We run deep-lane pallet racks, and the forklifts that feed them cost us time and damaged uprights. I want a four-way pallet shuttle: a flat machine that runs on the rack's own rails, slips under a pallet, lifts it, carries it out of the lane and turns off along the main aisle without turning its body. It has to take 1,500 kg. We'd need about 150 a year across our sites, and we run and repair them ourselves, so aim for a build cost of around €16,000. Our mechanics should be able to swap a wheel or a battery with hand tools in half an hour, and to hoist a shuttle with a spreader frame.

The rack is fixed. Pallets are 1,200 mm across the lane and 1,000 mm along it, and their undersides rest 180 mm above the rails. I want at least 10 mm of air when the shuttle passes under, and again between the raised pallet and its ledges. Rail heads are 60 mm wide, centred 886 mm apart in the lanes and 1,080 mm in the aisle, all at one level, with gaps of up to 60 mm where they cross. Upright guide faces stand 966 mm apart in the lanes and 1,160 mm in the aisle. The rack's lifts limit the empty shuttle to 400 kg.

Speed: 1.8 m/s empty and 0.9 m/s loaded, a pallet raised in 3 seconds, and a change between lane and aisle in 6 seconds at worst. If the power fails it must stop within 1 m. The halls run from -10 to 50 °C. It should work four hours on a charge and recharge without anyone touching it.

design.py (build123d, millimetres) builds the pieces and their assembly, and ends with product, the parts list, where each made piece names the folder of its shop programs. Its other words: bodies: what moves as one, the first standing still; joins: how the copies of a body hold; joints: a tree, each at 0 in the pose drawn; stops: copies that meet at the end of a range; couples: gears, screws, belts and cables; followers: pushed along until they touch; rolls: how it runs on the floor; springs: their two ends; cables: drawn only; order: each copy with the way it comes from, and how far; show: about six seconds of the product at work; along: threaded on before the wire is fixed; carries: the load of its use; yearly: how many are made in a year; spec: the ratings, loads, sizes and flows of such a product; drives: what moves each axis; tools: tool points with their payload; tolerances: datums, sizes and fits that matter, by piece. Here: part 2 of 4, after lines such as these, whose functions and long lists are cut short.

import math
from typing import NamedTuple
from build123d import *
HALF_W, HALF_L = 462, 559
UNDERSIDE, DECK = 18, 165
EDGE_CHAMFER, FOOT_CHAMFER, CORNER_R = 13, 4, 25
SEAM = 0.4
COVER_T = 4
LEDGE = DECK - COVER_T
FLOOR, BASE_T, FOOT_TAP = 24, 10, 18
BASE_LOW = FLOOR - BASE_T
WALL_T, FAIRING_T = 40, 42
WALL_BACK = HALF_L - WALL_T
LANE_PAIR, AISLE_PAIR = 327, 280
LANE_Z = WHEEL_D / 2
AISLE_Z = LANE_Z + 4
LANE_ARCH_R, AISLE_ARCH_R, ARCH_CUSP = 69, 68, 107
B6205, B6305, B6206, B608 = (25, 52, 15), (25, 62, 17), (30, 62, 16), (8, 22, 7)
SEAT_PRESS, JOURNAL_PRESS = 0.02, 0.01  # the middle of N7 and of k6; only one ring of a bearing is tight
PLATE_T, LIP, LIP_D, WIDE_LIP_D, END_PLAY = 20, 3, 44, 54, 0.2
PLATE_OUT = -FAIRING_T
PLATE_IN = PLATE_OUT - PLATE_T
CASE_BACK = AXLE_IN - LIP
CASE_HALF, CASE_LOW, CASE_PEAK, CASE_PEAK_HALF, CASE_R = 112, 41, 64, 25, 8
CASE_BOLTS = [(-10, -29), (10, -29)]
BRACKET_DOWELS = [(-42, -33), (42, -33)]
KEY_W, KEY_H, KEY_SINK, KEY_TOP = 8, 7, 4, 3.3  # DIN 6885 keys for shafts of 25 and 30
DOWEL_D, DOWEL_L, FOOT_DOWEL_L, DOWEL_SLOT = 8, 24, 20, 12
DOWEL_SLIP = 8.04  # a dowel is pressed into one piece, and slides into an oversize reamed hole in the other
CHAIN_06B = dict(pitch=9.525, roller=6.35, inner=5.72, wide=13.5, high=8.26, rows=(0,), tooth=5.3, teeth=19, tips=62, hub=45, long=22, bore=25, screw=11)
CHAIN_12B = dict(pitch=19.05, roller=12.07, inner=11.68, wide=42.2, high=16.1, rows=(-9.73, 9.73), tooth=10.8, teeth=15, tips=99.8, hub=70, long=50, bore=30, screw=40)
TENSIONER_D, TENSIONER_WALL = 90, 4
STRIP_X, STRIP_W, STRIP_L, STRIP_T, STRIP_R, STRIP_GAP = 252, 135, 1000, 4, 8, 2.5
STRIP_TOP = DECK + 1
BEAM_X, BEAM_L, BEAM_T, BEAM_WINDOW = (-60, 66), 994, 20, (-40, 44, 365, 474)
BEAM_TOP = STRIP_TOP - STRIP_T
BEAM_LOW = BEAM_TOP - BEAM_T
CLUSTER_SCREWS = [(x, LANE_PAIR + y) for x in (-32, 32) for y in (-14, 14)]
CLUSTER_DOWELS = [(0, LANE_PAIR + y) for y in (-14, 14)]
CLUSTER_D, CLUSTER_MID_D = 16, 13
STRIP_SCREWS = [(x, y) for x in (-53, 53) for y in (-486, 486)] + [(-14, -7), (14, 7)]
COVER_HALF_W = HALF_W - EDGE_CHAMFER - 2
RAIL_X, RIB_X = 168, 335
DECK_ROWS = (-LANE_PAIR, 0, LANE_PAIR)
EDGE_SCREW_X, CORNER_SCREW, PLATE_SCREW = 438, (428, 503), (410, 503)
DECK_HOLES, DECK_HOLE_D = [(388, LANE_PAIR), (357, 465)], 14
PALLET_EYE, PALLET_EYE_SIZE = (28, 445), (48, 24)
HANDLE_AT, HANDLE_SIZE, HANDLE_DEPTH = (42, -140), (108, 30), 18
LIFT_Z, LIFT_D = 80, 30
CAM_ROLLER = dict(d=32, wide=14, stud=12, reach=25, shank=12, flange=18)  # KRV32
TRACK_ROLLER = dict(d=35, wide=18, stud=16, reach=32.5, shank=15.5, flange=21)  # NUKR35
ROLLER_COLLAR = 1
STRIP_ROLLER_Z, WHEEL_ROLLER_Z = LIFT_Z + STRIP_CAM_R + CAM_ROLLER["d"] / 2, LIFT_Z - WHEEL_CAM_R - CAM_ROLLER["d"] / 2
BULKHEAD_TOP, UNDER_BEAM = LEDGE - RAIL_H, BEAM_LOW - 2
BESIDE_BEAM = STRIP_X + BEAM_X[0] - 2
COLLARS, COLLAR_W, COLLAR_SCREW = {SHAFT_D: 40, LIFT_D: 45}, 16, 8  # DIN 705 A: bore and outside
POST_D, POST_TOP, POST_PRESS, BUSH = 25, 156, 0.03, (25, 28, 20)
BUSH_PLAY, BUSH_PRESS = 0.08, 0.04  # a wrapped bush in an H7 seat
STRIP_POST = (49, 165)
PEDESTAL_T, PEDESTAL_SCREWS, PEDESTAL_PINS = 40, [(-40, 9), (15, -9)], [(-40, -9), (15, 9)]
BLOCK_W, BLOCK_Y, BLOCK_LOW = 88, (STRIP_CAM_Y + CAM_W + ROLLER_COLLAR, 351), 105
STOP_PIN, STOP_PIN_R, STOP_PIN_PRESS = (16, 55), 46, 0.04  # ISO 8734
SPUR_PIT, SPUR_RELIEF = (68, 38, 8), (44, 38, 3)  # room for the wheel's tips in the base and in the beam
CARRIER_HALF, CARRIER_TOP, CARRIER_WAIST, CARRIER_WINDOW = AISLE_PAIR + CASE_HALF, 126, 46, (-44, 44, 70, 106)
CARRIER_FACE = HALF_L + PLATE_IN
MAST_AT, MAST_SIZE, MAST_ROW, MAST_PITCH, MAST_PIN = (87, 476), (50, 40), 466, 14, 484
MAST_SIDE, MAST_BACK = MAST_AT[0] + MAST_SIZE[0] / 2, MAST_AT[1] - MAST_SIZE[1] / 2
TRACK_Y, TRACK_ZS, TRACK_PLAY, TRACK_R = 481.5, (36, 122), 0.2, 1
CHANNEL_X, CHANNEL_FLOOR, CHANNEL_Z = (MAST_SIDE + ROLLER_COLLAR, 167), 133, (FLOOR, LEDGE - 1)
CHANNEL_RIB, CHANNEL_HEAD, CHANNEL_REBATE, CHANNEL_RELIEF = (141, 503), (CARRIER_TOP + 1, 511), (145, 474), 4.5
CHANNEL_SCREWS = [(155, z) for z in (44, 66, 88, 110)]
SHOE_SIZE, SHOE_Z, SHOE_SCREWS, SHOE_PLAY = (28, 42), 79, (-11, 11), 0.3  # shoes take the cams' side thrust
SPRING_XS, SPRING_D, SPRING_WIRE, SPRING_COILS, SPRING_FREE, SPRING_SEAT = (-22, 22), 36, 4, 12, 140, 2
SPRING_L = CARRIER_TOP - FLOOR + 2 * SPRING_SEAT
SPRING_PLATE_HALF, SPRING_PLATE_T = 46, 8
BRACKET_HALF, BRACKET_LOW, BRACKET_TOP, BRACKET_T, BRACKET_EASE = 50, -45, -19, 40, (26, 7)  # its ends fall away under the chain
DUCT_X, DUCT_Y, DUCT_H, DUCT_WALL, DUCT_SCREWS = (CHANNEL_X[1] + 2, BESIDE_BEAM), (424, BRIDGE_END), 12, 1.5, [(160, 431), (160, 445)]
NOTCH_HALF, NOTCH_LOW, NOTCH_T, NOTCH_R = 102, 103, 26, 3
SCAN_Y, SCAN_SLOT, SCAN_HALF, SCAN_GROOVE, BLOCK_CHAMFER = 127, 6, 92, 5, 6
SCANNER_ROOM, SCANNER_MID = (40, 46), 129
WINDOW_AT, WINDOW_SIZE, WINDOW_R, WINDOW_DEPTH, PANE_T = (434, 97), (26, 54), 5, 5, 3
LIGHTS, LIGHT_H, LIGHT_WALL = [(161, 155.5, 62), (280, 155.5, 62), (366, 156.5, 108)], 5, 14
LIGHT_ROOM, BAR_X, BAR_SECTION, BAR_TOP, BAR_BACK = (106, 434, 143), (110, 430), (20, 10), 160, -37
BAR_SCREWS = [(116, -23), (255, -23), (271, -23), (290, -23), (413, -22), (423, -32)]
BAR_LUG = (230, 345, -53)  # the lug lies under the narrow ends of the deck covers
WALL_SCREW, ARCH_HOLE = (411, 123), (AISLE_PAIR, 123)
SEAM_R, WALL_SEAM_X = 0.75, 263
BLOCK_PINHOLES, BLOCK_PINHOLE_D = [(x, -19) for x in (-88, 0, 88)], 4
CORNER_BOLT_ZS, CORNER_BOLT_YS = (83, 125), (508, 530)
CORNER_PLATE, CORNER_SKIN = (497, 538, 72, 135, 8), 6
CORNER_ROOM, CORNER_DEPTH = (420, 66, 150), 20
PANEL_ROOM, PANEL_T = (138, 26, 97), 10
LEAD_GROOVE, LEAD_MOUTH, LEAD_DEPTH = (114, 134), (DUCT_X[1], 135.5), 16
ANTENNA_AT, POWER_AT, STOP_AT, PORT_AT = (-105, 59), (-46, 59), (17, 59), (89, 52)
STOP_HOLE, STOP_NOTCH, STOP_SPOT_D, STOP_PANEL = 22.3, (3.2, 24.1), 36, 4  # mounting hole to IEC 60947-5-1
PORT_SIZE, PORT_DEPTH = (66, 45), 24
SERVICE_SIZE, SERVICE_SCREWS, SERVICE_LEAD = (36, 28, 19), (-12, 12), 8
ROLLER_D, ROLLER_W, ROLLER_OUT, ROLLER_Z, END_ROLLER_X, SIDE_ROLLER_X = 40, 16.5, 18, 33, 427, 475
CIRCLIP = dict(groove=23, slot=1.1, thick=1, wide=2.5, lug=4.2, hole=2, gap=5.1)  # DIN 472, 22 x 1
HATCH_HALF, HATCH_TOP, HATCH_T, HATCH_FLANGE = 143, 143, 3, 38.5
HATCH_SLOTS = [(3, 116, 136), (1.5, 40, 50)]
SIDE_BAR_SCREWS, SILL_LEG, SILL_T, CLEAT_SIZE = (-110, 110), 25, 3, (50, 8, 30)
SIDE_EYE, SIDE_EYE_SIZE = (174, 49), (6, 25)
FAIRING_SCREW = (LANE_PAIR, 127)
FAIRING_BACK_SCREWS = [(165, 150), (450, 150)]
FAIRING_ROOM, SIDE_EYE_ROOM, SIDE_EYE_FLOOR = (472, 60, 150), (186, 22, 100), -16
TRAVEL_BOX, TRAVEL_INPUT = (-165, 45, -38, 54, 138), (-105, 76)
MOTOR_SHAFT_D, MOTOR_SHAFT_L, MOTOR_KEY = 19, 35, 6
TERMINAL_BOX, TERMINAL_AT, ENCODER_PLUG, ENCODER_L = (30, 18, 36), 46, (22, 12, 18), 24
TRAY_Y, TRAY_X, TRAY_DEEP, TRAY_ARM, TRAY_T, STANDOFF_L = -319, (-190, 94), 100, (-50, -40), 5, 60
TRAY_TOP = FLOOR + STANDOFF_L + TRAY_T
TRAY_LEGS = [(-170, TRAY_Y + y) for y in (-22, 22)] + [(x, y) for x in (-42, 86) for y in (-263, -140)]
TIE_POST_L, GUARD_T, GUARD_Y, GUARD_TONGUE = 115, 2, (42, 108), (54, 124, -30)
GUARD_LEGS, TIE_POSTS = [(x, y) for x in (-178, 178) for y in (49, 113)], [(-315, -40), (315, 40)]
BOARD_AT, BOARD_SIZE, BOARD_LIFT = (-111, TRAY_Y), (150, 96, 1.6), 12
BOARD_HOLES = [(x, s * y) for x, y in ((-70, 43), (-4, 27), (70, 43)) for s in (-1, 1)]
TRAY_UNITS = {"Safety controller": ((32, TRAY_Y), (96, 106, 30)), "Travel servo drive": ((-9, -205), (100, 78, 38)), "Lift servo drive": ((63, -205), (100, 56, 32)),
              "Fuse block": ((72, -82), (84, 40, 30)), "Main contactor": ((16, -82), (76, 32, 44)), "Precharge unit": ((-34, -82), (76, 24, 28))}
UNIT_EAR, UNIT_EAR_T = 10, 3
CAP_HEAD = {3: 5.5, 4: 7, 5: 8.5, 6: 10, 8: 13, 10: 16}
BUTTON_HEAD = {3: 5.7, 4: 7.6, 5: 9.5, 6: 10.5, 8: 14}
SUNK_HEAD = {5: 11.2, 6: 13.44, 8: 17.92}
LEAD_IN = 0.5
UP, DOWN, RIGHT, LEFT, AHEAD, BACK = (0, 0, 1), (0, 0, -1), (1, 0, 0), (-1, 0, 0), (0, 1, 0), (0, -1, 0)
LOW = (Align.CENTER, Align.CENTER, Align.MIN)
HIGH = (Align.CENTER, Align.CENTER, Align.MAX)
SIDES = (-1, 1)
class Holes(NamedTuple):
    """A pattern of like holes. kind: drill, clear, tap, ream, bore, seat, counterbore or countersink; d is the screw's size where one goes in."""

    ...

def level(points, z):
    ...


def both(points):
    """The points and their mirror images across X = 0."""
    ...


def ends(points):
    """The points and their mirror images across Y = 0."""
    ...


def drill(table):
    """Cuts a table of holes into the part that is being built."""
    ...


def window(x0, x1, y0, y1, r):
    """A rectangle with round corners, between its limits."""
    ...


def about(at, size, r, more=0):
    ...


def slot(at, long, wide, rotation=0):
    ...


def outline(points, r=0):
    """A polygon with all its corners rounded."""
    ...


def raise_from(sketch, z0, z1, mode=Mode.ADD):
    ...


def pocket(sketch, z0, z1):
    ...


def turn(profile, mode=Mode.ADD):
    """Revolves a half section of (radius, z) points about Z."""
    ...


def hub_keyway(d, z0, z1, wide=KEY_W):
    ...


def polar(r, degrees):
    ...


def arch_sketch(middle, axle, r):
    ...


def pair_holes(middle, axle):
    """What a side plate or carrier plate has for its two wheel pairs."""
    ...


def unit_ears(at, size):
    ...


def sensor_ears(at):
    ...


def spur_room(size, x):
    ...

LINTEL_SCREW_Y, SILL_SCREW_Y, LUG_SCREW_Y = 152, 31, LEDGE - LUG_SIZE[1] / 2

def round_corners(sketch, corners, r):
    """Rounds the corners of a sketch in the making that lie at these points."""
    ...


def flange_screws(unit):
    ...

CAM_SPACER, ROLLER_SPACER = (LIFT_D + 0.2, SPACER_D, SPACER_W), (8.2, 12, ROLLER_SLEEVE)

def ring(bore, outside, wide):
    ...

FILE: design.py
def make_cam_spacer():
    return ring(*CAM_SPACER)


def make_roller_sleeve():
    return ring(*ROLLER_SPACER)


# The pedestal's X runs outward from the lift shaft, Y up, and Z through its thickness.
PEDESTAL_BUSH_LOW, PEDESTAL_R = 54, 8.5  # the nose reaches down beside the bearing seat and braces it
PEDESTAL_SEAT = PEDESTAL_T / 2 - B6206[2] - 1
PEDESTAL_BACK = [(-22, UNDER_BEAM), (-38, 110), (-38, 62), (-56, 38), (-56, FLOOR)]  # it clears the lift reducer
PEDESTAL_HOLES = {
    "lip": Holes("bore", WIDE_LIP_D, [(0, LIFT_Z, PEDESTAL_SEAT)], DOWN, PEDESTAL_SEAT + PEDESTAL_T / 2),
    "bearing": Holes("seat", B6206[1] - SEAT_PRESS, [(0, LIFT_Z, PEDESTAL_T / 2)], DOWN, PEDESTAL_T / 2 - PEDESTAL_SEAT, False),
    "stop pin": Holes("seat", STOP_PIN[0] - STOP_PIN_PRESS, [(0, LIFT_Z + STOP_PIN_R, PEDESTAL_T / 2)], DOWN, PEDESTAL_T),
    "bushes": Holes("seat", BUSH[1], [(STRIP_POST[0], UNDER_BEAM, 0)], BACK, UNDER_BEAM - PEDESTAL_BUSH_LOW),
    "feet": Holes("tap", 8, [(x, FLOOR, z) for x, z in PEDESTAL_SCREWS], AHEAD, FOOT_TAP, False),
    "dowels": Holes("ream", DOWEL_SLIP, [(x, FLOOR, z) for x, z in PEDESTAL_PINS], AHEAD, BASE_T + 1, False)}


def pedestal_sketch():
    heel, nose = STRIP_POST[0] - BUSH[1] / 2 - PEDESTAL_R - 1, STRIP_POST[0] + PEDESTAL_T / 2
    with BuildSketch(mode=Mode.PRIVATE) as s:
        add(outline([(heel, FLOOR), (heel, PEDESTAL_BUSH_LOW), (nose, PEDESTAL_BUSH_LOW), (nose, UNDER_BEAM), *PEDESTAL_BACK]))
        round_corners(s, [(heel, PEDESTAL_BUSH_LOW), PEDESTAL_BACK[2]], PEDESTAL_R)
    return s.sketch


def make_pedestal():
    with BuildPart() as pedestal:
        raise_from(pedestal_sketch(), -PEDESTAL_T / 2, PEDESTAL_T / 2)
        drill(PEDESTAL_HOLES)
    return pedestal.part


# ---------------------------------------------------------------- carriers

SPRING_SCREW_Y = CARRIER_FACE + PLATE_T / 2
CARRIER_HOLES = {**pair_holes(AISLE_PAIR, AISLE_Z),
                 "channels": Holes("counterbore", 8, level(both(CHANNEL_SCREWS), PLATE_OUT), DOWN, PLATE_T, sunk=9),
                 "spring plate": Holes("tap", 8, [(x, CARRIER_TOP, SPRING_SCREW_Y - HALF_L) for x in SPRING_XS], BACK, CARRIER_TOP - CARRIER_WINDOW[3])}
CARRIER_GROOVE = CHANNEL_RIB[1] - HALF_L + 0.2


def carrier_sketch():
    low, peak, eaves = AISLE_Z - CASE_LOW, AISLE_Z + CASE_PEAK, AISLE_Z + CASE_LOW
    half = [(CARRIER_WINDOW[1], CARRIER_WAIST), (MAST_AT[0], low), (CARRIER_HALF, low), (CARRIER_HALF, eaves), (AISLE_PAIR + CASE_PEAK_HALF, peak),
            (AISLE_PAIR - CASE_PEAK_HALF, peak), (AISLE_PAIR - CASE_HALF / 2, CARRIER_TOP)]
    with BuildSketch(mode=Mode.PRIVATE) as s:
        add(outline(half + [(-x, y) for x, y in half[::-1]], CASE_R))
        add(window(*CARRIER_WINDOW, 12), mode=Mode.SUBTRACT)
    return s.sketch


def carrier_groove(side):
    """A channel's rib lies against its outer wall."""
    return window(side * MAST_SIDE, side * CHANNEL_RIB[0], BASE_LOW, UNDER_BEAM, 9)


def make_carrier_plate():
    with BuildPart() as plate:
        raise_from(carrier_sketch(), PLATE_IN, PLATE_OUT)
        for side in SIDES:
            pocket(carrier_groove(side), PLATE_IN, CARRIER_GROOVE)
        drill(CARRIER_HOLES)
    return plate.part


TRACK_FACES = [TRACK_Y + s * (TRACK_ROLLER["d"] + TRACK_PLAY) / 2 for s in SIDES]


def channel_holes(hand):
    return {"screws": Holes("tap", 8, [(hand * x, CARRIER_FACE, z) for x, z in CHANNEL_SCREWS], BACK, 16, False)}


def channel_seat(hand):
    """Seen along Y: the face that lies on the carrier plate, with a relief for the cutter in its corner."""
    with BuildSketch(Plane.XZ, mode=Mode.PRIVATE) as s:
        add(window(hand * CHANNEL_RIB[0], hand * (CHANNEL_X[1] + 6), CHANNEL_Z[0] - 6, CHANNEL_HEAD[0], CHANNEL_RELIEF))
        add(slot((hand * (CHANNEL_RIB[0] + CHANNEL_RELIEF), CHANNEL_HEAD[0] - CHANNEL_RELIEF), 4 * CHANNEL_RELIEF, 2 * CHANNEL_RELIEF))
    return s.sketch


def roller_channel(hand):
    """Above the carrier plate, where the upper roller bears, the outer flange is thicker."""
    (mouth, back), (head_z, head_y) = CHANNEL_X, CHANNEL_HEAD
    with BuildPart() as channel:
        raise_from(window(hand * mouth, hand * back, MAST_BACK, CHANNEL_RIB[1], 0), *CHANNEL_Z)
        raise_from(window(hand * mouth, hand * back, CHANNEL_RIB[1], head_y, 0), head_z, CHANNEL_Z[1])
        pocket(window(hand * MAST_AT[0], hand * CHANNEL_FLOOR, *TRACK_FACES, TRACK_R), *CHANNEL_Z)
        pocket(window(hand * CHANNEL_REBATE[0], hand * back, MAST_BACK, CHANNEL_REBATE[1], 0), *CHANNEL_Z)
        extrude(Pos(0, CARRIER_FACE) * channel_seat(hand), amount=PLATE_T, dir=AHEAD, mode=Mode.SUBTRACT)
        drill(channel_holes(hand))
    return channel.part


def make_right_channel():
    return roller_channel(1)


def make_left_channel():
    return roller_channel(-1)


# The post takes rollers and shoe on either side, so that it fits left and right.
MAST_HALF = MAST_SIZE[0] / 2


def mast_side_holes(side):
    inward = (-side, 0, 0)
    return {"shanks": Holes("ream", TRACK_ROLLER["stud"], [(side * MAST_HALF, TRACK_Y, z) for z in TRACK_ZS], inward, TRACK_ROLLER["shank"] + 0.5, False),
            "shoe": Holes("tap", 6, [(side * MAST_HALF, TRACK_Y, SHOE_Z + z) for z in SHOE_SCREWS], inward, 15, False)}


MAST_HOLES = {"studs": Holes("tap", TRACK_ROLLER["stud"], [(MAST_HALF, TRACK_Y, z) for z in TRACK_ZS], LEFT, MAST_SIZE[0]),
              "foot": Holes("tap", 8, [(0, MAST_ROW, FLOOR)], UP, FOOT_TAP, False),
              "foot dowels": Holes("ream", DOWEL_SLIP, both([(MAST_PITCH, MAST_ROW, FLOOR)]), UP, BASE_T + 1, False),
              "top": Holes("tap", 8, both([(MAST_PITCH, MAST_ROW, BULKHEAD_TOP)]), DOWN, 16, False),
              "top dowel": Holes("ream", DOWEL_D, [(0, MAST_PIN, BULKHEAD_TOP)], DOWN, FOOT_DOWEL_L / 2, False)}


def make_roller_post():
    with BuildPart() as post:
        raise_from(about((0, MAST_AT[1]), MAST_SIZE, 0), FLOOR, BULKHEAD_TOP)
        for table in (MAST_HOLES, mast_side_holes(-1), mast_side_holes(1)):
            drill(table)
    return post.part


SHOE_T = CHANNEL_FLOOR - MAST_SIDE - SHOE_PLAY
SHOE_HOLES = {"screws": Holes("counterbore", 6, [(0, y, SHOE_T) for y in SHOE_SCREWS], DOWN, SHOE_T, sunk=8)}


def shoe_sketch():
    return about((0, 0), SHOE_SIZE, 3)


def make_guide_shoe():
    with BuildPart() as shoe:
        raise_from(shoe_sketch(), 0, SHOE_T)
        drill(SHOE_HOLES)
    return shoe.part


SPRING_PLATE_HOLES = {"screws": Holes("clear", 8, [(x, SPRING_SCREW_Y, CARRIER_TOP + SPRING_PLATE_T) for x in SPRING_XS], DOWN, SPRING_PLATE_T),
                      "springs": Holes("bore", SPRING_D + 1, [(x, MAST_AT[1], CARRIER_TOP) for x in SPRING_XS], UP, SPRING_SEAT, False)}


def spring_plate_sketch():
    return window(-SPRING_PLATE_HALF, SPRING_PLATE_HALF, MAST_BACK, CARRIER_FACE + PLATE_T, 4)


def make_spring_plate():
    with BuildPart() as plate:
        raise_from(spring_plate_sketch(), CARRIER_TOP, CARRIER_TOP + SPRING_PLATE_T)
        drill(SPRING_PLATE_HOLES)
    return plate.part


def cable_duct(hand):
    """A trough under the bridge, which carries the wall's leads over chain and carrier."""
    (x0, x1), low, (screw_x, screw_y) = DUCT_X, BULKHEAD_TOP - DUCT_H, DUCT_SCREWS[1]
    with BuildPart() as duct:
        raise_from(window(hand * x0, hand * x1, *DUCT_Y, 0), low, BULKHEAD_TOP)
        pocket(window(hand * (x0 + DUCT_WALL), hand * (x1 - DUCT_WALL), *DUCT_Y, 0), low + DUCT_WALL, BULKHEAD_TOP)
        raise_from(window(hand * (screw_x - 7), hand * x0, DUCT_Y[0], screw_y + 7, 0), BULKHEAD_TOP - UNIT_EAR_T, BULKHEAD_TOP)
        drill({"screws": Holes("clear", 4, [(hand * x, y, BULKHEAD_TOP) for x, y in DUCT_SCREWS], DOWN, UNIT_EAR_T)})
    return duct.part


def make_right_duct():
    return cable_duct(1)


def make_left_duct():
    return cable_duct(-1)


def make_return_spring():
    return ring(SPRING_D - 2 * SPRING_WIRE, SPRING_D, SPRING_L)


# The bracket has a stud hole on each side, so that it fits left and right.
BRACKET_BACK = CASE_BACK - BRACKET_T
BRACKET_STUD = (AISLE_PAIR - STRIP_X, WHEEL_ROLLER_Z - AISLE_Z)
BRACKET_HOLES = {
    "studs": Holes("tap", CAM_ROLLER["stud"], level(both([BRACKET_STUD]), BRACKET_BACK), UP, CAM_ROLLER["reach"] + 3, False),
    "shanks": Holes("ream", CAM_ROLLER["stud"], level(both([BRACKET_STUD]), BRACKET_BACK), UP, CAM_ROLLER["shank"] + 1, False),
    "bolts": Holes("counterbore", 10, level(CASE_BOLTS, BRACKET_BACK), UP, BRACKET_T, sunk=11),
    "dowels": Holes("ream", DOWEL_SLIP, level(BRACKET_DOWELS, CASE_BACK), DOWN, BRACKET_T)}


def bracket_sketch():
    half = [(BRACKET_HALF, BRACKET_LOW), (BRACKET_HALF, BRACKET_TOP - BRACKET_EASE[1]), (BRACKET_HALF - BRACKET_EASE[0], BRACKET_TOP)]
    return outline(half + [(-x, y) for x, y in half[::-1]])


def make_follower_bracket():
    with BuildPart() as bracket:
        raise_from(bracket_sketch(), BRACKET_BACK, CASE_BACK)
        drill(BRACKET_HOLES)
    return bracket.part


# ---------------------------------------------------------------- strips

BLOCK_HOLES = {"screws": Holes("tap", 8, level(CLUSTER_SCREWS, BEAM_LOW), DOWN, 16, False),
               "dowels": Holes("ream", DOWEL_D, level(CLUSTER_DOWELS, BEAM_LOW), DOWN, DOWEL_L / 2 + 1, False),
               "stud": Holes("tap", CAM_ROLLER["stud"], [(0, BLOCK_Y[0], STRIP_ROLLER_Z)], AHEAD, CAM_ROLLER["reach"] + 3, False),
               "shank": Holes("ream", CAM_ROLLER["stud"], [(0, BLOCK_Y[0], STRIP_ROLLER_Z)], AHEAD, CAM_ROLLER["shank"] + 1, False)}


def make_roller_block():
    with BuildPart() as block:
        raise_from(window(-BLOCK_W / 2, BLOCK_W / 2, *BLOCK_Y, 0), BLOCK_LOW, BEAM_LOW)
        drill(BLOCK_HOLES)
    return block.part


BEAM_HOLES = {"post seats": Holes("seat", POST_D - POST_PRESS, level(ends([STRIP_POST]), BEAM_LOW), UP, POST_TOP - BEAM_LOW, False),
              "dowels": Holes("ream", DOWEL_SLIP, level(ends(CLUSTER_DOWELS), BEAM_LOW), UP, BEAM_T),
              "strip": Holes("tap", 5, level(STRIP_SCREWS, BEAM_LOW), UP, BEAM_T),
              "post screws": Holes("countersink", 8, level(ends([STRIP_POST]), BEAM_TOP), DOWN, BEAM_TOP - POST_TOP),
              "blocks": Holes("counterbore", 8, level(ends(CLUSTER_SCREWS), BEAM_TOP), DOWN, BEAM_T, sunk=8.5)}


def beam_sketch():
    with BuildSketch(mode=Mode.PRIVATE) as s:
        add(window(*BEAM_X, -BEAM_L / 2, BEAM_L / 2, STRIP_R))
        for end in SIDES:
            add(window(*BEAM_WINDOW[:2], end * BEAM_WINDOW[2], end * BEAM_WINDOW[3], 15), mode=Mode.SUBTRACT)
    return s.sketch


def make_strip_beam():  # half the payload on its middle stresses it with 150 MPa
    with BuildPart() as beam:
        raise_from(beam_sketch(), BEAM_LOW, BEAM_TOP)
        pocket(spur_room(SPUR_RELIEF, 0), BEAM_LOW, BEAM_LOW + SPUR_RELIEF[2])
        drill(BEAM_HOLES)
    return beam.part


STRIP_HOLES = {"screws": Holes("countersink", 5, level(STRIP_SCREWS, STRIP_TOP), DOWN, STRIP_T)}


def strip_sketch():
    with BuildSketch(mode=Mode.PRIVATE) as s:
        RectangleRounded(STRIP_W, STRIP_L, STRIP_R)
        with Locations(*ends(CLUSTER_SCREWS)):
            Circle(CLUSTER_D / 2, mode=Mode.SUBTRACT)
        with Locations(*ends(CLUSTER_DOWELS)):
            Circle(CLUSTER_MID_D / 2, mode=Mode.SUBTRACT)
    return s.sketch


def make_lifting_strip():
    with BuildPart() as strip:
        raise_from(strip_sketch(), BEAM_TOP, STRIP_TOP)
        drill(STRIP_HOLES)
    return strip.part


# ---------------------------------------------------------------- deck

COVER_END = WALL_BACK - SEAM
CENTRE_COVER_HOLES = {"screws": Holes("countersink", 5, both([(RAIL_X, y, DECK) for y in DECK_ROWS]), DOWN, COVER_T)}
OUTER_COVER_HOLES = {"rib": Holes("countersink", 5, [(RIB_X, y, DECK) for y in DECK_ROWS], DOWN, COVER_T),
                     "screws": Holes("countersink", 5, level(ends([(EDGE_SCREW_X, LANE_PAIR), CORNER_SCREW, PLATE_SCREW]), DECK), DOWN, COVER_T),
                     "hatch": Holes("countersink", 5, [(EDGE_SCREW_X, 0, DECK)], DOWN, COVER_T)}


def strip_opening(side):
    return about((side * STRIP_X, 0), (STRIP_W, STRIP_L), 3, STRIP_GAP)


def centre_cover_sketch():
    with BuildSketch(mode=Mode.PRIVATE) as s:
        Rectangle(2 * STRIP_X - SEAM, 2 * COVER_END)
        for side in SIDES:
            add(strip_opening(side), mode=Mode.SUBTRACT)
            add(about((PALLET_EYE[0], side * PALLET_EYE[1]), PALLET_EYE_SIZE, 1), mode=Mode.SUBTRACT)
        add(about(HANDLE_AT, HANDLE_SIZE, 1), mode=Mode.SUBTRACT)
    return s.sketch


def make_centre_cover():
    with BuildPart() as cover:
        raise_from(centre_cover_sketch(), LEDGE, DECK)
        drill(CENTRE_COVER_HOLES)
    return cover.part


def outer_cover_sketch():
    with BuildSketch(mode=Mode.PRIVATE) as s:
        add(window(STRIP_X + SEAM / 2, COVER_HALF_W - SEAM, -COVER_END, COVER_END, 0))
        add(strip_opening(1), mode=Mode.SUBTRACT)
        with Locations(*ends(DECK_HOLES)):
            Circle(DECK_HOLE_D / 2, mode=Mode.SUBTRACT)
    return s.sketch


def make_outer_cover():
    with BuildPart() as cover:
        raise_from(outer_cover_sketch(), LEDGE, DECK)
        drill(OUTER_COVER_HOLES)
    return cover.part


def make_handle_cup():
    with BuildPart() as cup:
        raise_from(about((0, 0), HANDLE_SIZE, 5, 10), 0, -2.5)
        raise_from(about((0, 0), HANDLE_SIZE, 4, 2.5), 0, -HANDLE_DEPTH)
        pocket(about((0, 0), HANDLE_SIZE, 1.5), 0, 2.5 - HANDLE_DEPTH)
        raise_from(window(-HANDLE_SIZE[0] / 2, HANDLE_SIZE[0] / 2, HANDLE_SIZE[1] / 2 - 5, HANDLE_SIZE[1] / 2, 0), -3, -6)  # finger ledge
    return cup.part


# ---------------------------------------------------------------- end walls

SCANNER_EARS, SCANNER_SEAT = [(-28, SCANNER_MID), (28, SCANNER_MID)], 8 - WALL_T
BLOCK_SCREWS = [(-70, 146), (70, 146)]
PORT_EARS = [(PORT_AT[0] + s * (PORT_SIZE[0] / 2 + 8), PORT_AT[1]) for s in SIDES]
CORNER_EYE = (WINDOW_AT[0], WINDOW_AT[1] + 2)
CORNER_FLOOR = CORNER_DEPTH - WALL_T
WALL_HOLES = {
    "scanner": Holes("tap", 3, level(SCANNER_EARS, SCANNER_SEAT), UP, -SCANNER_SEAT - NOTCH_T),
    "block": Holes("counterbore", 5, level(BLOCK_SCREWS, -WALL_T), UP, WALL_T - NOTCH_T, sunk=6),
    "sensors": Holes("tap", 3, level(both(sensor_ears(CORNER_EYE)), CORNER_FLOOR), UP, 8, False),
    "screws": Holes("counterbore", 5, level(both([WALL_SCREW]), 0), DOWN, WALL_T, sunk=12),
    "over the arches": Holes("drill", 9, level(both([ARCH_HOLE]), 0), DOWN, WALL_T),
    "rollers": Holes("tap", 8, both([(END_ROLLER_X, ROLLER_Z, 0)]), DOWN, 16, False),
    "light bars": Holes("countersink", 5, both([(x, DECK, z) for x, z in BAR_SCREWS]), BACK, DECK - BAR_TOP),
    "left corner": Holes("clear", 6, [(-HALF_W, y, CORNER_BOLT_YS[1] - HALF_L) for y in CORNER_BOLT_ZS], RIGHT, CORNER_SKIN),
    "right corner": Holes("clear", 6, [(HALF_W, y, CORNER_BOLT_YS[1] - HALF_L) for y in CORNER_BOLT_ZS], LEFT, CORNER_SKIN)}
PANEL_HOLES = {"antenna": Holes("drill", 12.2, level([ANTENNA_AT], 0), DOWN, PANEL_T),
               "power": Holes("bore", 30.3, level([POWER_AT], 0), DOWN, PANEL_T),
               "stop": Holes("bore", STOP_HOLE, level([STOP_AT], 0), DOWN, STOP_PANEL),
               "stop spot face": Holes("bore", STOP_SPOT_D, level([STOP_AT], -PANEL_T), UP, PANEL_T - STOP_PANEL, False),
               "port": Holes("tap", 3, level(PORT_EARS, -PANEL_T), UP, 6, False)}


def wall_back_pockets():
    """Outline and floor of each pocket that is cut from behind."""
    sided = lambda s: [(window(s * LIGHT_ROOM[0], s * LIGHT_ROOM[1], LIGHT_ROOM[2], BAR_TOP, 4.5), -LIGHT_WALL),
                       (window(s * CORNER_ROOM[0], s * (HALF_W - CORNER_SKIN), *CORNER_ROOM[1:], 4.5), CORNER_FLOOR),
                       (window(s * LEAD_GROOVE[0], s * LEAD_GROOVE[1], PANEL_ROOM[2] - 10, LIGHT_ROOM[2] + 10, 4.5), LEAD_DEPTH - WALL_T),
                       (window(s * LEAD_GROOVE[0], s * LEAD_MOUTH[0], LEAD_MOUTH[1], LIGHT_ROOM[2] + 10, 4.5), LEAD_DEPTH - WALL_T)]
    return [(window(-PANEL_ROOM[0], PANEL_ROOM[0], *PANEL_ROOM[1:], 9), -PANEL_T), *sided(-1), *sided(1),
            (about((0, SCANNER_MID), SCANNER_ROOM, 4.5), -NOTCH_T), (about((0, SCANNER_MID), (sum(LEAD_GROOVE), 22), 4.5), SCANNER_SEAT)]


def wall_face_pockets(panel):
    sided = lambda s: [(about((s * WINDOW_AT[0], WINDOW_AT[1]), WINDOW_SIZE, WINDOW_R), -WINDOW_DEPTH), (about((s * CORNER_EYE[0], CORNER_EYE[1]), (14, 24), WINDOW_R), CORNER_FLOOR)]
    wide, over_notch = STOP_NOTCH
    notch = window(STOP_AT[0] - wide / 2, STOP_AT[0] + wide / 2, STOP_AT[1], STOP_AT[1] + over_notch - STOP_HOLE / 2, 1.1)
    return [*sided(-1), *sided(1), *[(about(PORT_AT, PORT_SIZE, 3.5), -PANEL_T), (notch, -STOP_PANEL - 0.5)] * panel]


def notch_sketch(less=0):
    return window(less - NOTCH_HALF, NOTCH_HALF - less, NOTCH_LOW + less, DECK + 20, NOTCH_R + 0.5)


def light_slots():
    return [slot((s * x, y), long, LIGHT_H) for s in SIDES for x, y, long in LIGHTS]

def end_wall(panel):
    with BuildPart() as wall:
        with BuildSketch(Plane.XZ.offset(-DECK)) as plan:
            Rectangle(2 * HALF_W, WALL_T, align=(Align.CENTER, Align.MAX))
            fillet(plan.vertices().group_by(Axis.Y)[-1], CORNER_R)
        extrude(amount=DECK - UNDERSIDE)
        chamfer(wall.edges().group_by(Axis.Y)[-1].filter_by(lambda e: e.center().Z > 1 - WALL_T), EDGE_CHAMFER)
        for side in SIDES:
            pocket(arch_sketch(side * AISLE_PAIR, AISLE_Z, AISLE_ARCH_R), 0, -WALL_T)
        chamfer(wall.edges().sort_by_distance((0, UNDERSIDE, 0))[0], FOOT_CHAMFER)
        pocket(notch_sketch(), 0, -NOTCH_T)
        for sketch, floor in wall_back_pockets():
            pocket(sketch, -WALL_T, floor)
        for sketch, floor in wall_face_pockets(panel):
            pocket(sketch, 0, floor)
        for sketch in light_slots():
            pocket(sketch, 0, -LIGHT_WALL)
        with Locations(*both([(WALL_SEAM_X, DECK, 0)])):
            Cylinder(SEAM_R, WALL_T, align=HIGH, mode=Mode.SUBTRACT)  # joint lines across the top
        drill({**WALL_HOLES, **(PANEL_HOLES if panel else {})})
    return wall.part


def make_front_wall():
    return end_wall(True)


def make_rear_wall():
    return end_wall(False)


SCANNER_BLOCK_HOLES = {"screws": Holes("tap", 5, level(BLOCK_SCREWS, -NOTCH_T), UP, 14, False),
                       "pin holes": Holes("drill", BLOCK_PINHOLE_D, [(x, DECK, z) for x, z in BLOCK_PINHOLES], BACK, BLOCK_PINHOLE_D, False)}
SCANNER_BLOCK_SKIN = 7


def scanner_block_sketch():
    with BuildSketch(mode=Mode.PRIVATE) as s:
        add(notch_sketch(0.6))
        add(window(-HALF_W, HALF_W, 0, DECK, 0), mode=Mode.INTERSECT)
    return s.sketch


def make_scanner_block():
    with BuildPart() as block:
        raise_from(scanner_block_sketch(), -NOTCH_T, 0)
        chamfer(block.edges().sort_by_distance((0, DECK, 0))[0], BLOCK_CHAMFER)
        pocket(about((0, SCAN_Y), (2 * NOTCH_HALF, SCAN_SLOT), 0), 0, -SCAN_GROOVE)
        pocket(slot((0, SCAN_Y), 2 * SCAN_HALF, SCAN_SLOT), 0, -NOTCH_T)
        pocket(about((0, SCANNER_MID), SCANNER_ROOM, 4.5), -NOTCH_T, -SCANNER_BLOCK_SKIN)
        drill(SCANNER_BLOCK_HOLES)
    return block.part


def make_scanner_window():
    with BuildPart() as pane:
        raise_from(about((0, 0), (2 * NOTCH_HALF - 2, SCAN_SLOT - 0.4), 0), 0, PANE_T)
    return pane.part


def make_corner_window():
    with BuildPart() as pane:
        raise_from(about((0, 0), WINDOW_SIZE, WINDOW_R, -0.3), 0, PANE_T)
    return pane.part


def diffuser(long):
    """Its face lies in the wall's chamfer."""
    with BuildPart() as light:
        raise_from(slot((0, 0), long - 0.2, LIGHT_H - 0.2), -9, LIGHT_H)
        split(bisect_by=Plane((0, 0, 0.3), z_dir=(0, 1, 1)), keep=Keep.BOTTOM)
    return light.part


def make_short_diffuser():
    return diffuser(LIGHTS[0][2])


def make_long_diffuser():
    return diffuser(LIGHTS[2][2])


BAR_MID = BAR_TOP - BAR_SECTION[1] / 2
LIGHT_BAR_HOLES = {"screws": Holes("tap", 5, [(x, BAR_TOP, z) for x, z in BAR_SCREWS], BACK, BAR_SECTION[1])}


def light_bar_sketch():
    """Seen from below: X along the wall, Y outward."""
    (x0, x1), (lug0, lug1, lug_back), face = BAR_X, BAR_LUG, BAR_BACK + BAR_SECTION[0]
    return outline([(x0, face), (x0, BAR_BACK), (lug0, BAR_BACK), (lug0, lug_back), (lug1, lug_back), (lug1, BAR_BACK), (x1, BAR_BACK), (x1, face)], 2)


def make_light_bar():
    with BuildPart() as bar:
        extrude(Plane.XZ.offset(-BAR_TOP) * light_bar_sketch(), amount=BAR_SECTION[1], dir=BACK)
        drill(LIGHT_BAR_HOLES)
    return bar.part


PORT_WALL = 2.5
PORT_CUP_HOLES = {"ears": Holes("clear", 3, [(x - PORT_AT[0], 0, 0) for x, _ in PORT_EARS], DOWN, UNIT_EAR_T),
                  "socket": Holes("clear", 3, [(x, 0, -PORT_DEPTH - PORT_WALL) for x in SERVICE_SCREWS], UP, PORT_WALL)}


def make_port_cup():
    with BuildPart() as cup:
        raise_from(about((0, 0), PORT_SIZE, 6, PORT_WALL), 0, -PORT_DEPTH - PORT_WALL)
        raise_from(about((0, 0), (PORT_SIZE[0] + 26, 16), 4), 0, -UNIT_EAR_T)
        pocket(about((0, 0), PORT_SIZE, 3.5), 0, -PORT_DEPTH)
        pocket(window(-2.5, 2.5, 0, PORT_SIZE[1], 0), 0, SERVICE_LEAD - PORT_DEPTH - 2.5)  # the socket's lead leaves upward
        drill(PORT_CUP_HOLES)
    return cup.part


CORNER_PLATE_HOLES = {"bolts": Holes("tap", 6, [(x, y, -CORNER_SKIN) for x in CORNER_BOLT_YS for y in CORNER_BOLT_ZS], DOWN, CORNER_PLATE[4])}


def make_corner_plate():
    with BuildPart() as plate:
        raise_from(window(*CORNER_PLATE[:4], 3), -CORNER_SKIN, -CORNER_SKIN - CORNER_PLATE[4])
        drill(CORNER_PLATE_HOLES)
    return plate.part


# ---------------------------------------------------------------- long sides

FAIRING_X = (HATCH_HALF + SEAM / 2, WALL_BACK - SEAM)
REBATE = COVER_HALF_W - HALF_W


def fairing_holes(hand):
    at = lambda points: [(hand * x, y, z) for x, y, z in points]
    return {"back": Holes("tap", 6, at(level(FAIRING_BACK_SCREWS, PLATE_OUT)), UP, 14, False),
            "sensor": Holes("tap", 3, at(level(sensor_ears(SIDE_EYE), SIDE_EYE_FLOOR)), UP, 8, False),
            "screw": Holes("counterbore", 6, at(level([FAIRING_SCREW], 0)), DOWN, FAIRING_T, sunk=12),
            "corner": Holes("clear", 6, at([(CORNER_BOLT_YS[0], y, 0) for y in CORNER_BOLT_ZS]), DOWN, CORNER_SKIN),
            "roller": Holes("tap", 8, at([(SIDE_ROLLER_X, ROLLER_Z, 0)]), DOWN, 16, False),
            "cover": Holes("tap", 5, at([(LANE_PAIR, LEDGE, EDGE_SCREW_X - HALF_W)]), BACK, 12, False),
            "cover corner": Holes("tap", 5, at([(CORNER_SCREW[1], LEDGE, CORNER_SCREW[0] - HALF_W)]), BACK, LEDGE - FAIRING_ROOM[2])}


def fairing_pockets(hand):
    return [(window(hand * FAIRING_ROOM[0], hand * (WALL_BACK + 20), *FAIRING_ROOM[1:], 9), -CORNER_SKIN),
            (window(hand * (HATCH_HALF - 20), hand * SIDE_EYE_ROOM[0], *SIDE_EYE_ROOM[1:], 4.5), SIDE_EYE_FLOOR)]


def side_eye_sketch(hand):
    return slot((hand * SIDE_EYE[0], SIDE_EYE[1]), SIDE_EYE_SIZE[1], SIDE_EYE_SIZE[0], 90)


def side_section(x0, x1, low):
    """The long side's section from x0 to x1: the top chamfer, and the rebate for the deck cover."""
    points = [(low, 0), (DECK - EDGE_CHAMFER, 0), (DECK, -EDGE_CHAMFER), (DECK, REBATE), (LEDGE, REBATE), (LEDGE, PLATE_OUT), (low, PLATE_OUT)]
    extrude(Plane.YZ.offset(min(x0, x1)) * outline(points), amount=abs(x1 - x0), dir=RIGHT)


def side_fairing(hand):
    with BuildPart() as fairing:
        side_section(hand * FAIRING_X[0], hand * FAIRING_X[1], UNDERSIDE)
        pocket(arch_sketch(hand * LANE_PAIR, LANE_Z, LANE_ARCH_R), 0, PLATE_OUT)
        chamfer(fairing.edges().sort_by_distance((hand * SIDE_EYE[0], UNDERSIDE, 0))[0], FOOT_CHAMFER)
        for sketch, floor in fairing_pockets(hand):
            pocket(sketch, PLATE_OUT, floor)
        pocket(side_eye_sketch(hand), 0, SIDE_EYE_FLOOR)
        with Locations(Plane((hand * LANE_PAIR, DECK - EDGE_CHAMFER / 2, -EDGE_CHAMFER / 2), z_dir=(0, 1, -1))):
            Cylinder(SEAM_R, 2 * EDGE_CHAMFER, mode=Mode.SUBTRACT)  # joint line across the chamfer
        with Locations(Plane((hand * LANE_PAIR, FAIRING_SCREW[1], 0), z_dir=AHEAD)):
            Cylinder(SEAM_R, DECK - FAIRING_SCREW[1], align=LOW, mode=Mode.SUBTRACT)  # and down the face
        drill(fairing_holes(hand))
    return fairing.part


def make_right_fairing():
    return side_fairing(1)


def make_left_fairing():
    return side_fairing(-1)


SIDE_BAR_HALF = HATCH_HALF - SEAM
LINTEL_LOW, HATCH_REBATE = 136, (HATCH_TOP + 1, -HATCH_T - 0.3)  # a lip backs the hatch's free edge
LINTEL_HOLES = {"back": Holes("tap", 6, [(x, LINTEL_SCREW_Y, PLATE_OUT) for x in SIDE_BAR_SCREWS], UP, 14, False),
                "hatch": Holes("clear", 5, [(0, LEDGE, EDGE_SCREW_X - HALF_W)], BACK, LEDGE - LINTEL_LOW)}


def make_hatch_lintel():
    with BuildPart() as lintel:
        side_section(-SIDE_BAR_HALF, SIDE_BAR_HALF, LINTEL_LOW)
        pocket(window(-HATCH_HALF, HATCH_HALF, 0, HATCH_REBATE[0], 0), 0, HATCH_REBATE[1])
        drill(LINTEL_HOLES)
    return lintel.part


# The hatch slides in on the sill, and a screw in the deck draws its cleat up against the lintel.
SILL_HALF, SILL_LOW = HATCH_HALF - 10, UNDERSIDE - SILL_T - 0.5
SILL_HOLES = {"screws": Holes("clear", 6, [(x, SILL_SCREW_Y, PLATE_OUT + SILL_T) for x in SIDE_BAR_SCREWS], DOWN, SILL_T)}


def make_hatch_sill():
    with BuildPart() as sill:
        for high, deep in ((SILL_LEG, SILL_T), (SILL_T, SILL_LEG)):
            raise_from(window(-SILL_HALF, SILL_HALF, SILL_LOW, SILL_LOW + high, 0), PLATE_OUT, PLATE_OUT + deep)
        drill(SILL_HOLES)
    return sill.part


CLEAT_Y = LINTEL_LOW - CLEAT_SIZE[1] / 2
CLEAT_HOLES = {"screw": Holes("tap", 5, [(0, LINTEL_LOW, EDGE_SCREW_X - HALF_W)], BACK, CLEAT_SIZE[1])}


def make_hatch_cleat():
    with BuildPart() as cleat:
        raise_from(about((0, CLEAT_Y), CLEAT_SIZE, 0), -HATCH_T, -HATCH_T - CLEAT_SIZE[2])
        drill(CLEAT_HOLES)
    return cleat.part


HATCH_W, HATCH_BEND_R, HATCH_FOOT = 2 * HATCH_HALF - 1.4, HATCH_T, UNDERSIDE + HATCH_T


def hatch_slots():
    return [window(side * (HATCH_W / 2 - deep), side * HATCH_HALF, low, high, 0) for side in SIDES for deep, low, high in HATCH_SLOTS]


def make_side_hatch():
    with BuildPart() as hatch:
        with BuildSketch(Plane.YZ) as section:
            with BuildLine():
                Polyline((HATCH_TOP, 0), (UNDERSIDE, 0), (UNDERSIDE, -HATCH_FLANGE), (HATCH_FOOT, -HATCH_FLANGE), (HATCH_FOOT, -HATCH_T), (HATCH_TOP, -HATCH_T), close=True)
            make_face()
            fillet(section.vertices().sort_by_distance((UNDERSIDE, 0, 0))[0], HATCH_BEND_R + HATCH_T)
            fillet(section.vertices().sort_by_distance((HATCH_FOOT, -HATCH_T, 0))[0], HATCH_BEND_R)
        extrude(amount=HATCH_W / 2, both=True)
        for sketch in hatch_slots():
            pocket(sketch, 0, -HATCH_T)
    return hatch.part


# ---------------------------------------------------------------- controls

TRAY_HOLES = {"legs": Holes("clear", 6, level(TRAY_LEGS, TRAY_TOP), DOWN, TRAY_T),
              "board": Holes("clear", 3, [(BOARD_AT[0] + x, BOARD_AT[1] + y, TRAY_TOP) for x, y in BOARD_HOLES], DOWN, TRAY_T),
              "units": Holes("tap", 4, level([p for unit in TRAY_UNITS.values() for p in unit_ears(*unit)], TRAY_TOP), DOWN, TRAY_T)}


TRAY_SLOT = ((-31.5, TRAY_Y), (8, 40))


def tray_sketch():
    """Its arm lies between the motors, and leaves room to draw the travel motor off its reducer."""
    (left, right), (arm_x, arm_y), front, back = TRAY_X, TRAY_ARM, TRAY_Y - TRAY_DEEP / 2, TRAY_Y + TRAY_DEEP / 2
    with BuildSketch(mode=Mode.PRIVATE) as s:
        add(outline([(left, front), (right, front), (right, arm_y), (arm_x, arm_y), (arm_x, back), (left, back)], 4))
        add(about(*TRAY_SLOT, 3), mode=Mode.SUBTRACT)  # cable way
    return s.sketch


def make_electronics_tray():
    with BuildPart() as tray:
        raise_from(tray_sketch(), TRAY_TOP - TRAY_T, TRAY_TOP)
        drill(TRAY_HOLES)
    return tray.part


GUARD_TOP = FLOOR + TIE_POST_L + GUARD_T
GUARD_TIES = [(x, y) for x in (-152, -133, 58, 72, 104, 118) for y in (49, 103)]
GUARD_HOLES = {"legs": Holes("clear", 6, level(GUARD_LEGS, GUARD_TOP), DOWN, GUARD_T), "cable ties": Holes("drill", 4, level(GUARD_TIES, GUARD_TOP), DOWN, GUARD_T)}


def guard_sketch():
    """A roof over the lift chain, with a tongue over the lane shaft."""
    (front, back), (x0, x1, tip), (leg_x, leg_y) = GUARD_Y, GUARD_TONGUE, GUARD_LEGS[-1]
    end = [(BESIDE_BEAM, front), (BESIDE_BEAM, leg_y + 7), (leg_x - 9, leg_y + 7), (leg_x - 9, back)]
    return outline([(x0, front), (x0, tip), (x1, tip), (x1, front), *end, *[(-x, y) for x, y in end[::-1]]], 4)


def make_chain_guard():
    with BuildPart() as guard:
        raise_from(guard_sketch(), GUARD_TOP - GUARD_T, GUARD_TOP)
        drill(GUARD_HOLES)
    return guard.part


BOARD_HOLE_D, BOARD_R = 3.2, 3
# Keyed sockets: the middle of each on the board
SOCKETS = {"supply": (-55, 38), "left hub": (-37, 38), "rear hub": (-19, 38), "battery": (1, 38), "right hub": (22, 38), "drives": (41, 38), "precharge": (57, 38),
           "panel": (-6, -38), "front hub": (14, -38), "safety": (40, -38), "wireless": (58, 10), "reader": (58, -12)}


def make_control_board():
    with BuildPart() as board:
        raise_from(about((0, 0), BOARD_SIZE, BOARD_R), 0, BOARD_SIZE[2])
        with Locations(*BOARD_HOLES):
            Hole(BOARD_HOLE_D / 2)
    return board.part


# ---------------------------------------------------------------- bought pieces

def hexagon(across):
    with BuildSketch(mode=Mode.PRIVATE) as s:
        RegularPolygon(across / 2, 6, major_radius=False)
    return s.sketch


def socket(across, top, depth):
    pocket(hexagon(across), top, top - depth)


def make_screw(kind, d, long):
    """ISO 4762 cap, ISO 4017 hexagon, ISO 7380 button, ISO 10642 countersunk or ISO 4026 set screw."""
    r, key = d / 2, {3: 2, 4: 2.5, 5: 3, 6: 4, 8: 5, 10: 8}[d]
    shank = [(0, -long), (r - 0.5, -long), (r, 0.5 - long)]
    with BuildPart() as screw:
        if kind == "cap":
            turn([*shank, (r, 0), (CAP_HEAD[d] / 2, 0), (CAP_HEAD[d] / 2, 0.9 * d), (CAP_HEAD[d] / 2 - 0.1 * d, d), (0, d)])
            socket(0.75 * d, d, 0.55 * d)
        elif kind == "hexagon":
            turn([*shank, (r, 0), (0, 0)])
            raise_from(hexagon(CAP_HEAD[d]), 0, 0.66 * d)
        elif kind == "button":
            head, high = BUTTON_HEAD[d] / 2, 0.55 * d
            with BuildSketch(Plane.XZ):
                with BuildLine():
                    Polyline((0.42 * d, high), (0, high), *shank, (r, 0), (head, 0), (head, 0.08 * d))
                    RadiusArc((head, 0.08 * d), (0.42 * d, high), -0.8 * d)
                make_face()
            revolve(axis=Axis.Z)
            socket(key, high, 0.35 * d)
        elif kind == "countersunk":
            turn([*shank, (r, r - SUNK_HEAD[d] / 2), (SUNK_HEAD[d] / 2, 0), (0, 0)])
            socket(key, 0, 0.4 * d)
        else:
            turn([*shank, (r, 0), (0, 0)])
            socket(r, 0, 2)
    return screw.part


def raceway(size, more=0):
    """Where the inner ring ends: its shoulders, and the groove that the balls run in."""
    r, wide = (size[0] + 0.32 * (size[1] - size[0])) / 2 + more, size[2]
    groove, near, far = r - 0.1 * wide, 0.3 * wide + 3 * more, 0.7 * wide - 3 * more
    return [(r, 6 * more), (r, near), (groove, near), (groove, far), (r, far), (r, wide - 6 * more)]


def make_inner_ring(size):
    with BuildPart() as part:
        turn([(size[0] / 2, size[2]), (size[0] / 2, 0), *raceway(size)])
    return part.part


def make_outer_ring(size):
    """With its balls and both seals."""
    outer, wide = size[1] / 2, size[2]
    seal = outer - 0.16 * (size[1] - size[0])
    with BuildPart() as part:
        turn([(seal, 0.3), (seal, 0), (outer, 0), (outer, wide), (seal, wide), (seal, wide - 0.3), *raceway(size, 0.05)[::-1]])
    return part.part


def make_key(long):
    with BuildPart() as key:
        raise_from(slot((0, 0), long, KEY_W), 0, KEY_H)
    return key.part


def make_block(size):
    with BuildPart() as block:
        Box(*size, align=LOW)
    return block.part


def make_circlip():
    r, wide, hole, gap = CIRCLIP["groove"] / 2, CIRCLIP["wide"], CIRCLIP["hole"], CIRCLIP["gap"]
    eye_x = gap / 2 + hole
    eyes = both([(eye_x, -math.sqrt((r - CIRCLIP["lug"] + hole) ** 2 - eye_x**2))])
    with BuildPart() as clip:
        with BuildSketch():
            Circle(r)
            with Locations((0, -0.2 * wide)):
                Circle(r - 0.8 * wide, mode=Mode.SUBTRACT)
            Rectangle(2 * eye_x, r, align=(Align.CENTER, Align.MAX), mode=Mode.SUBTRACT)
            with Locations(*eyes):
                Circle(hole)
                Circle(hole / 2, mode=Mode.SUBTRACT)
        extrude(amount=CIRCLIP["thick"])
    return clip.part


def make_dowel(long, d=DOWEL_D):
    with BuildPart() as dowel:
        Cylinder(d / 2, long, align=LOW)
        chamfer(dowel.edges().filter_by(GeomType.CIRCLE), LEAD_IN)
    return dowel.part


def make_standoff(across, d, long):
    with BuildPart() as standoff:
        with BuildSketch():
            RegularPolygon(across / 2, 6, major_radius=False)
            Circle(d / 2, mode=Mode.SUBTRACT)
        extrude(amount=long)
    return standoff.part


def pitch_radius(chain):
    return chain["pitch"] / 2 / math.sin(math.pi / chain["teeth"])


def make_sprocket(chain, rows=(0,), gap_at=0):
    """The hub runs from z = 0 to its length; the keyway and the set screw lie on +X, and a tooth gap at the angle given."""
    seat, p, tips = 0.52 * chain["roller"], pitch_radius(chain), chain["tips"] / 2
    with BuildSketch(mode=Mode.PRIVATE) as gap:
        with BuildLine():
            flank = (p - 0.45 * seat, 0.89 * seat)
            ThreePointArc(flank, (p - seat, 0), (flank[0], -flank[1]))
            Polyline((flank[0], -flank[1]), (tips + 0.2, -1.4 * seat), (tips + 0.2, 1.4 * seat), flank)
        make_face()
    with BuildSketch(mode=Mode.PRIVATE) as wheel:
        Circle(tips)
        with PolarLocations(0, chain["teeth"]):
            add(Rot(0, 0, gap_at) * gap.sketch, mode=Mode.SUBTRACT)
    with BuildPart() as sprocket:
        Cylinder(chain["hub"] / 2, chain["long"], align=LOW)
        for z in rows:
            raise_from(wheel.sketch, z, z + chain["tooth"])
        Cylinder(chain["bore"] / 2, chain["long"], align=LOW, mode=Mode.SUBTRACT)
        hub_keyway(chain["bore"], 0, chain["long"])
        drill({"set screw": Holes("drill", 6, [(chain["hub"] / 2, 0, chain["screw"])], LEFT, chain["hub"] / 2)})
    return sprocket.part


# The lift shafts lie 26.5 pitches apart, so their keyways stay in step only if one lies under a tooth and the other under a gap.
TIMING = 180 / CHAIN_12B["teeth"]


def chain_bow(far, links):
    """How far the tensioner spreads each strand of a travel chain, and the angle that gives the strands."""
    centres = math.hypot(*far)
    bow = math.sqrt(((links - CHAIN_06B["teeth"]) * CHAIN_06B["pitch"] - 2 * centres) * centres) / 2
    return bow, math.degrees(math.asin(2 * bow / centres))


def chain_loop(r, long, bow, spread):
    """Round two sprockets on the X axis and the tensioner between them."""
    at = lambda x, radius, angle: Vector(x, 0) + Vector(polar(radius, angle))
    with BuildSketch(mode=Mode.PRIVATE) as s:
        with BuildLine():
            ThreePointArc(*[at(0, r, a) for a in (90 + spread, 180, -90 - spread)])
            ThreePointArc(*[at(long, r, a) for a in (90 - spread, 0, spread - 90)])
            for side in SIDES:
                Polyline(at(0, r, side * (90 + spread)), at(long / 2, (r + bow) / math.cos(math.radians(spread)), side * 90), at(long, r, side * (90 - spread)))
        make_face()
    return s.sketch


def make_chain(chain, far, near_gap, far_gap, bow=0, spread=0):  # its plates are one band
    """A closed chain from a sprocket at the origin to a like one at far, with the angle of a tooth gap on each."""
    r, far, step = pitch_radius(chain), Vector(far), 360 / chain["teeth"]
    slope = math.degrees(math.atan2(far.Y, far.X))
    wrap = lambda middle, gap_at: sorted(a for a in ((gap_at + k * step - middle + 180) % 360 - 180 for k in range(chain["teeth"])) if abs(a) < 90)
    near_wrap = [Vector(polar(r, slope + 180 + a)) for a in wrap(slope + 180, near_gap)]
    far_wrap = [far + Vector(polar(r, slope + a)) for a in wrap(slope, far_gap)]
    under, over = (far / 2 + Vector(polar(r + bow, slope + side * 90)) for side in SIDES)
    rollers = [*near_wrap, under, *far_wrap, over]
    for a, b in ((near_wrap[-1], under), (under, far_wrap[0]), (far_wrap[-1], over), (over, near_wrap[0])):
        count = round((b - a).length / chain["pitch"])
        rollers += [a + (b - a) * k / count for k in range(1, count)]
    with BuildSketch(mode=Mode.PRIVATE) as plates:
        for side, mode in ((1, Mode.ADD), (-1, Mode.SUBTRACT)):
            add(Rot(0, 0, slope) * chain_loop(r + side * chain["high"] / 2, far.length, bow, spread), mode=mode)
    faces = [1 - chain["wide"] / 2, *[z + side * chain["inner"] / 2 for z in chain["rows"] for side in SIDES], chain["wide"] / 2 - 1]
    with BuildPart() as part:
        for z0, z1 in zip(faces[::2], faces[1::2]):
            raise_from(plates.sketch, z0, z1)
        with Locations(*[p + Vector(0, 0, z) for p in rollers for z in chain["rows"]]):
            Cylinder(chain["roller"] / 2, chain["inner"])
    return part.part


def make_tensioner(bow):  # drawn without teeth
    """An elastic ring that runs between the chain's strands and spreads them."""
    high = pitch_radius(CHAIN_06B) + bow - CHAIN_06B["roller"] / 2
    with BuildPart() as tensioner:
        with BuildSketch():
            Ellipse(TENSIONER_D - high, high)
            Ellipse(TENSIONER_D - high - TENSIONER_WALL, high - TENSIONER_WALL, mode=Mode.SUBTRACT)
        extrude(amount=CHAIN_06B["tooth"] / 2, both=True)
    return tensioner.part


def make_follower_stud(size):
    """The stud runs from its collar toward -Z."""
    r, flange, neck, head = size["stud"] / 2, size["flange"] / 2, ROLLER_COLLAR + 1, ROLLER_COLLAR + size["wide"]
    with BuildPart() as stud:
        turn([(0, -size["reach"]), (r, -size["reach"]), (r, 0), (flange, 0), (flange, neck), (r + 1, neck), (r + 1, head - 1), (flange, head - 1), (flange, head + 0.6), (0, head + 0.6)])
        socket(r, head + 0.6, 4)
    return stud.part


def make_follower_roller(size):
    r, lip, a, b = size["stud"] / 2 + 1.03, size["flange"] / 2 + 0.3, ROLLER_COLLAR, ROLLER_COLLAR + size["wide"]
    with BuildPart() as roller:
        turn([(r, a + 1.1), (lip, a + 1.1), (lip, a), (size["d"] / 2, a), (size["d"] / 2, b), (lip, b), (lip, b - 1.1), (r, b - 1.1)])
    return roller.part


def make_slot_grommet():
    with BuildPart() as grommet:
        raise_from(about((0, 0), TRAY_SLOT[1], 3, 0.2), 0, -TRAY_T)
        pocket(about((0, 0), TRAY_SLOT[1], 1.5, -1.5), 0, -TRAY_T)
    return grommet.part


def make_guide_bush():
    return ring(BUSH[0] + BUSH_PLAY, BUSH[1] + BUSH_PRESS, BUSH[2])


def make_collar(bore):
    with BuildPart() as collar:
        add(ring(bore, COLLARS[bore], COLLAR_W))
        drill({"set screw": Holes("drill", COLLAR_SCREW, [(0, COLLARS[bore] / 2, COLLAR_W / 2)], BACK, COLLARS[bore] / 2)})
    return collar.part


def motor_plugs(motor):
    """The middles of the terminal box and of the encoder's plug."""
    half = motor["square"] / 2
    return (0, half + TERMINAL_BOX[1] / 2, TERMINAL_AT - motor["long"]), (0, 0.85 * half + 4, ENCODER_L / 2 - motor["long"])


def make_servo_stator(motor):
    """Flange face at z = 0, body toward -Z, plugs on +Y. The brake and the encoder lie under the rear cover."""
    half, long = motor["square"] / 2, motor["long"]
    with BuildSketch(mode=Mode.PRIVATE) as waist:
        Rectangle(2 * half, 2 * half)
        chamfer(waist.vertices(), 0.62 * half)
    with BuildPart() as stator:
        raise_from(about((0, 0), (2 * half, 2 * half), 5), 0, -motor["flange"])
        raise_from(waist.sketch, 0, ENCODER_L - long)
        with Locations((0, 0, -long)):
            Cylinder(0.85 * half, ENCODER_L, align=LOW)
        Cylinder(motor["pilot"] / 2, 3, align=LOW)
        for at, size in zip(motor_plugs(motor), (TERMINAL_BOX, ENCODER_PLUG)):
            with Locations(at):
                Box(*size)
        turn([(0, 3), (MOTOR_SHAFT_D / 2 + 0.05, 3), (MOTOR_SHAFT_D / 2 + 0.05, -24.9), (0.55 * half + 0.5, -24.9), (0.55 * half + 0.5, 59.9 - long), (0, 59.9 - long)], Mode.SUBTRACT)
        drill({"flange": Holes("clear", motor["screw"], level(flange_screws(motor), -motor["flange"]), UP, motor["flange"])})
    return stator.part


def make_servo_rotor(motor):
    core = 0.55 * motor["square"] / 2
    with BuildPart() as rotor:
        turn([(0, MOTOR_SHAFT_L), (MOTOR_SHAFT_D / 2, MOTOR_SHAFT_L), (MOTOR_SHAFT_D / 2, -25), (core, -25), (core, 60 - motor["long"]), (0, 60 - motor["long"])])
        raise_from(about((MOTOR_SHAFT_D / 2 - 0.5, 0), (MOTOR_KEY, MOTOR_KEY), 0), 8, MOTOR_SHAFT_L - 2)
    return rotor.part


def input_profile(long, more=0):
    return [(15 + more, 4 - more), (15 + more, 10 - more), (18 + more, 10 - more), (18 + more, 20 + more), (15 + more, 20 + more), (15 + more, long + more)]


def make_reducer_input(long):
    """The keyed input shaft; z = 0 is the motor's flange face."""
    with BuildPart() as hub:
        turn([(MOTOR_SHAFT_D / 2, 4), *input_profile(long), (0, long), (0, MOTOR_SHAFT_L), (MOTOR_SHAFT_D / 2, MOTOR_SHAFT_L)])
        pocket(window(0, MOTOR_SHAFT_D / 2 + 2.8, -MOTOR_KEY / 2, MOTOR_KEY / 2, 0), 4, MOTOR_SHAFT_L)
    return hub.part


def output_profile(r, half, more=0):
    return [(r + more, -half), (r + more, 6 - half - more), (r + 2 + more, 6 - half - more), (r + 2 + more, 12 - half + more), (r + more, 12 - half + more), (r + more, half)]


def make_reducer_output(bore, r, half):
    with BuildPart() as hollow:
        turn([(bore / 2, -half), *output_profile(r, half), (bore / 2, half)])
        hub_keyway(bore, -half, half)
    return hollow.part


def frame(origin, z, x):
    return Location(Plane(origin, x_dir=x, z_dir=z))


TRAVEL_MID = ((TRAVEL_BOX[0] + TRAVEL_BOX[1]) / 2, (TRAVEL_BOX[2] + TRAVEL_BOX[3]) / 2)
TRAVEL_FLANGE = frame((TRAVEL_INPUT[0], TRAVEL_BOX[2], TRAVEL_INPUT[1]), AHEAD, LEFT)
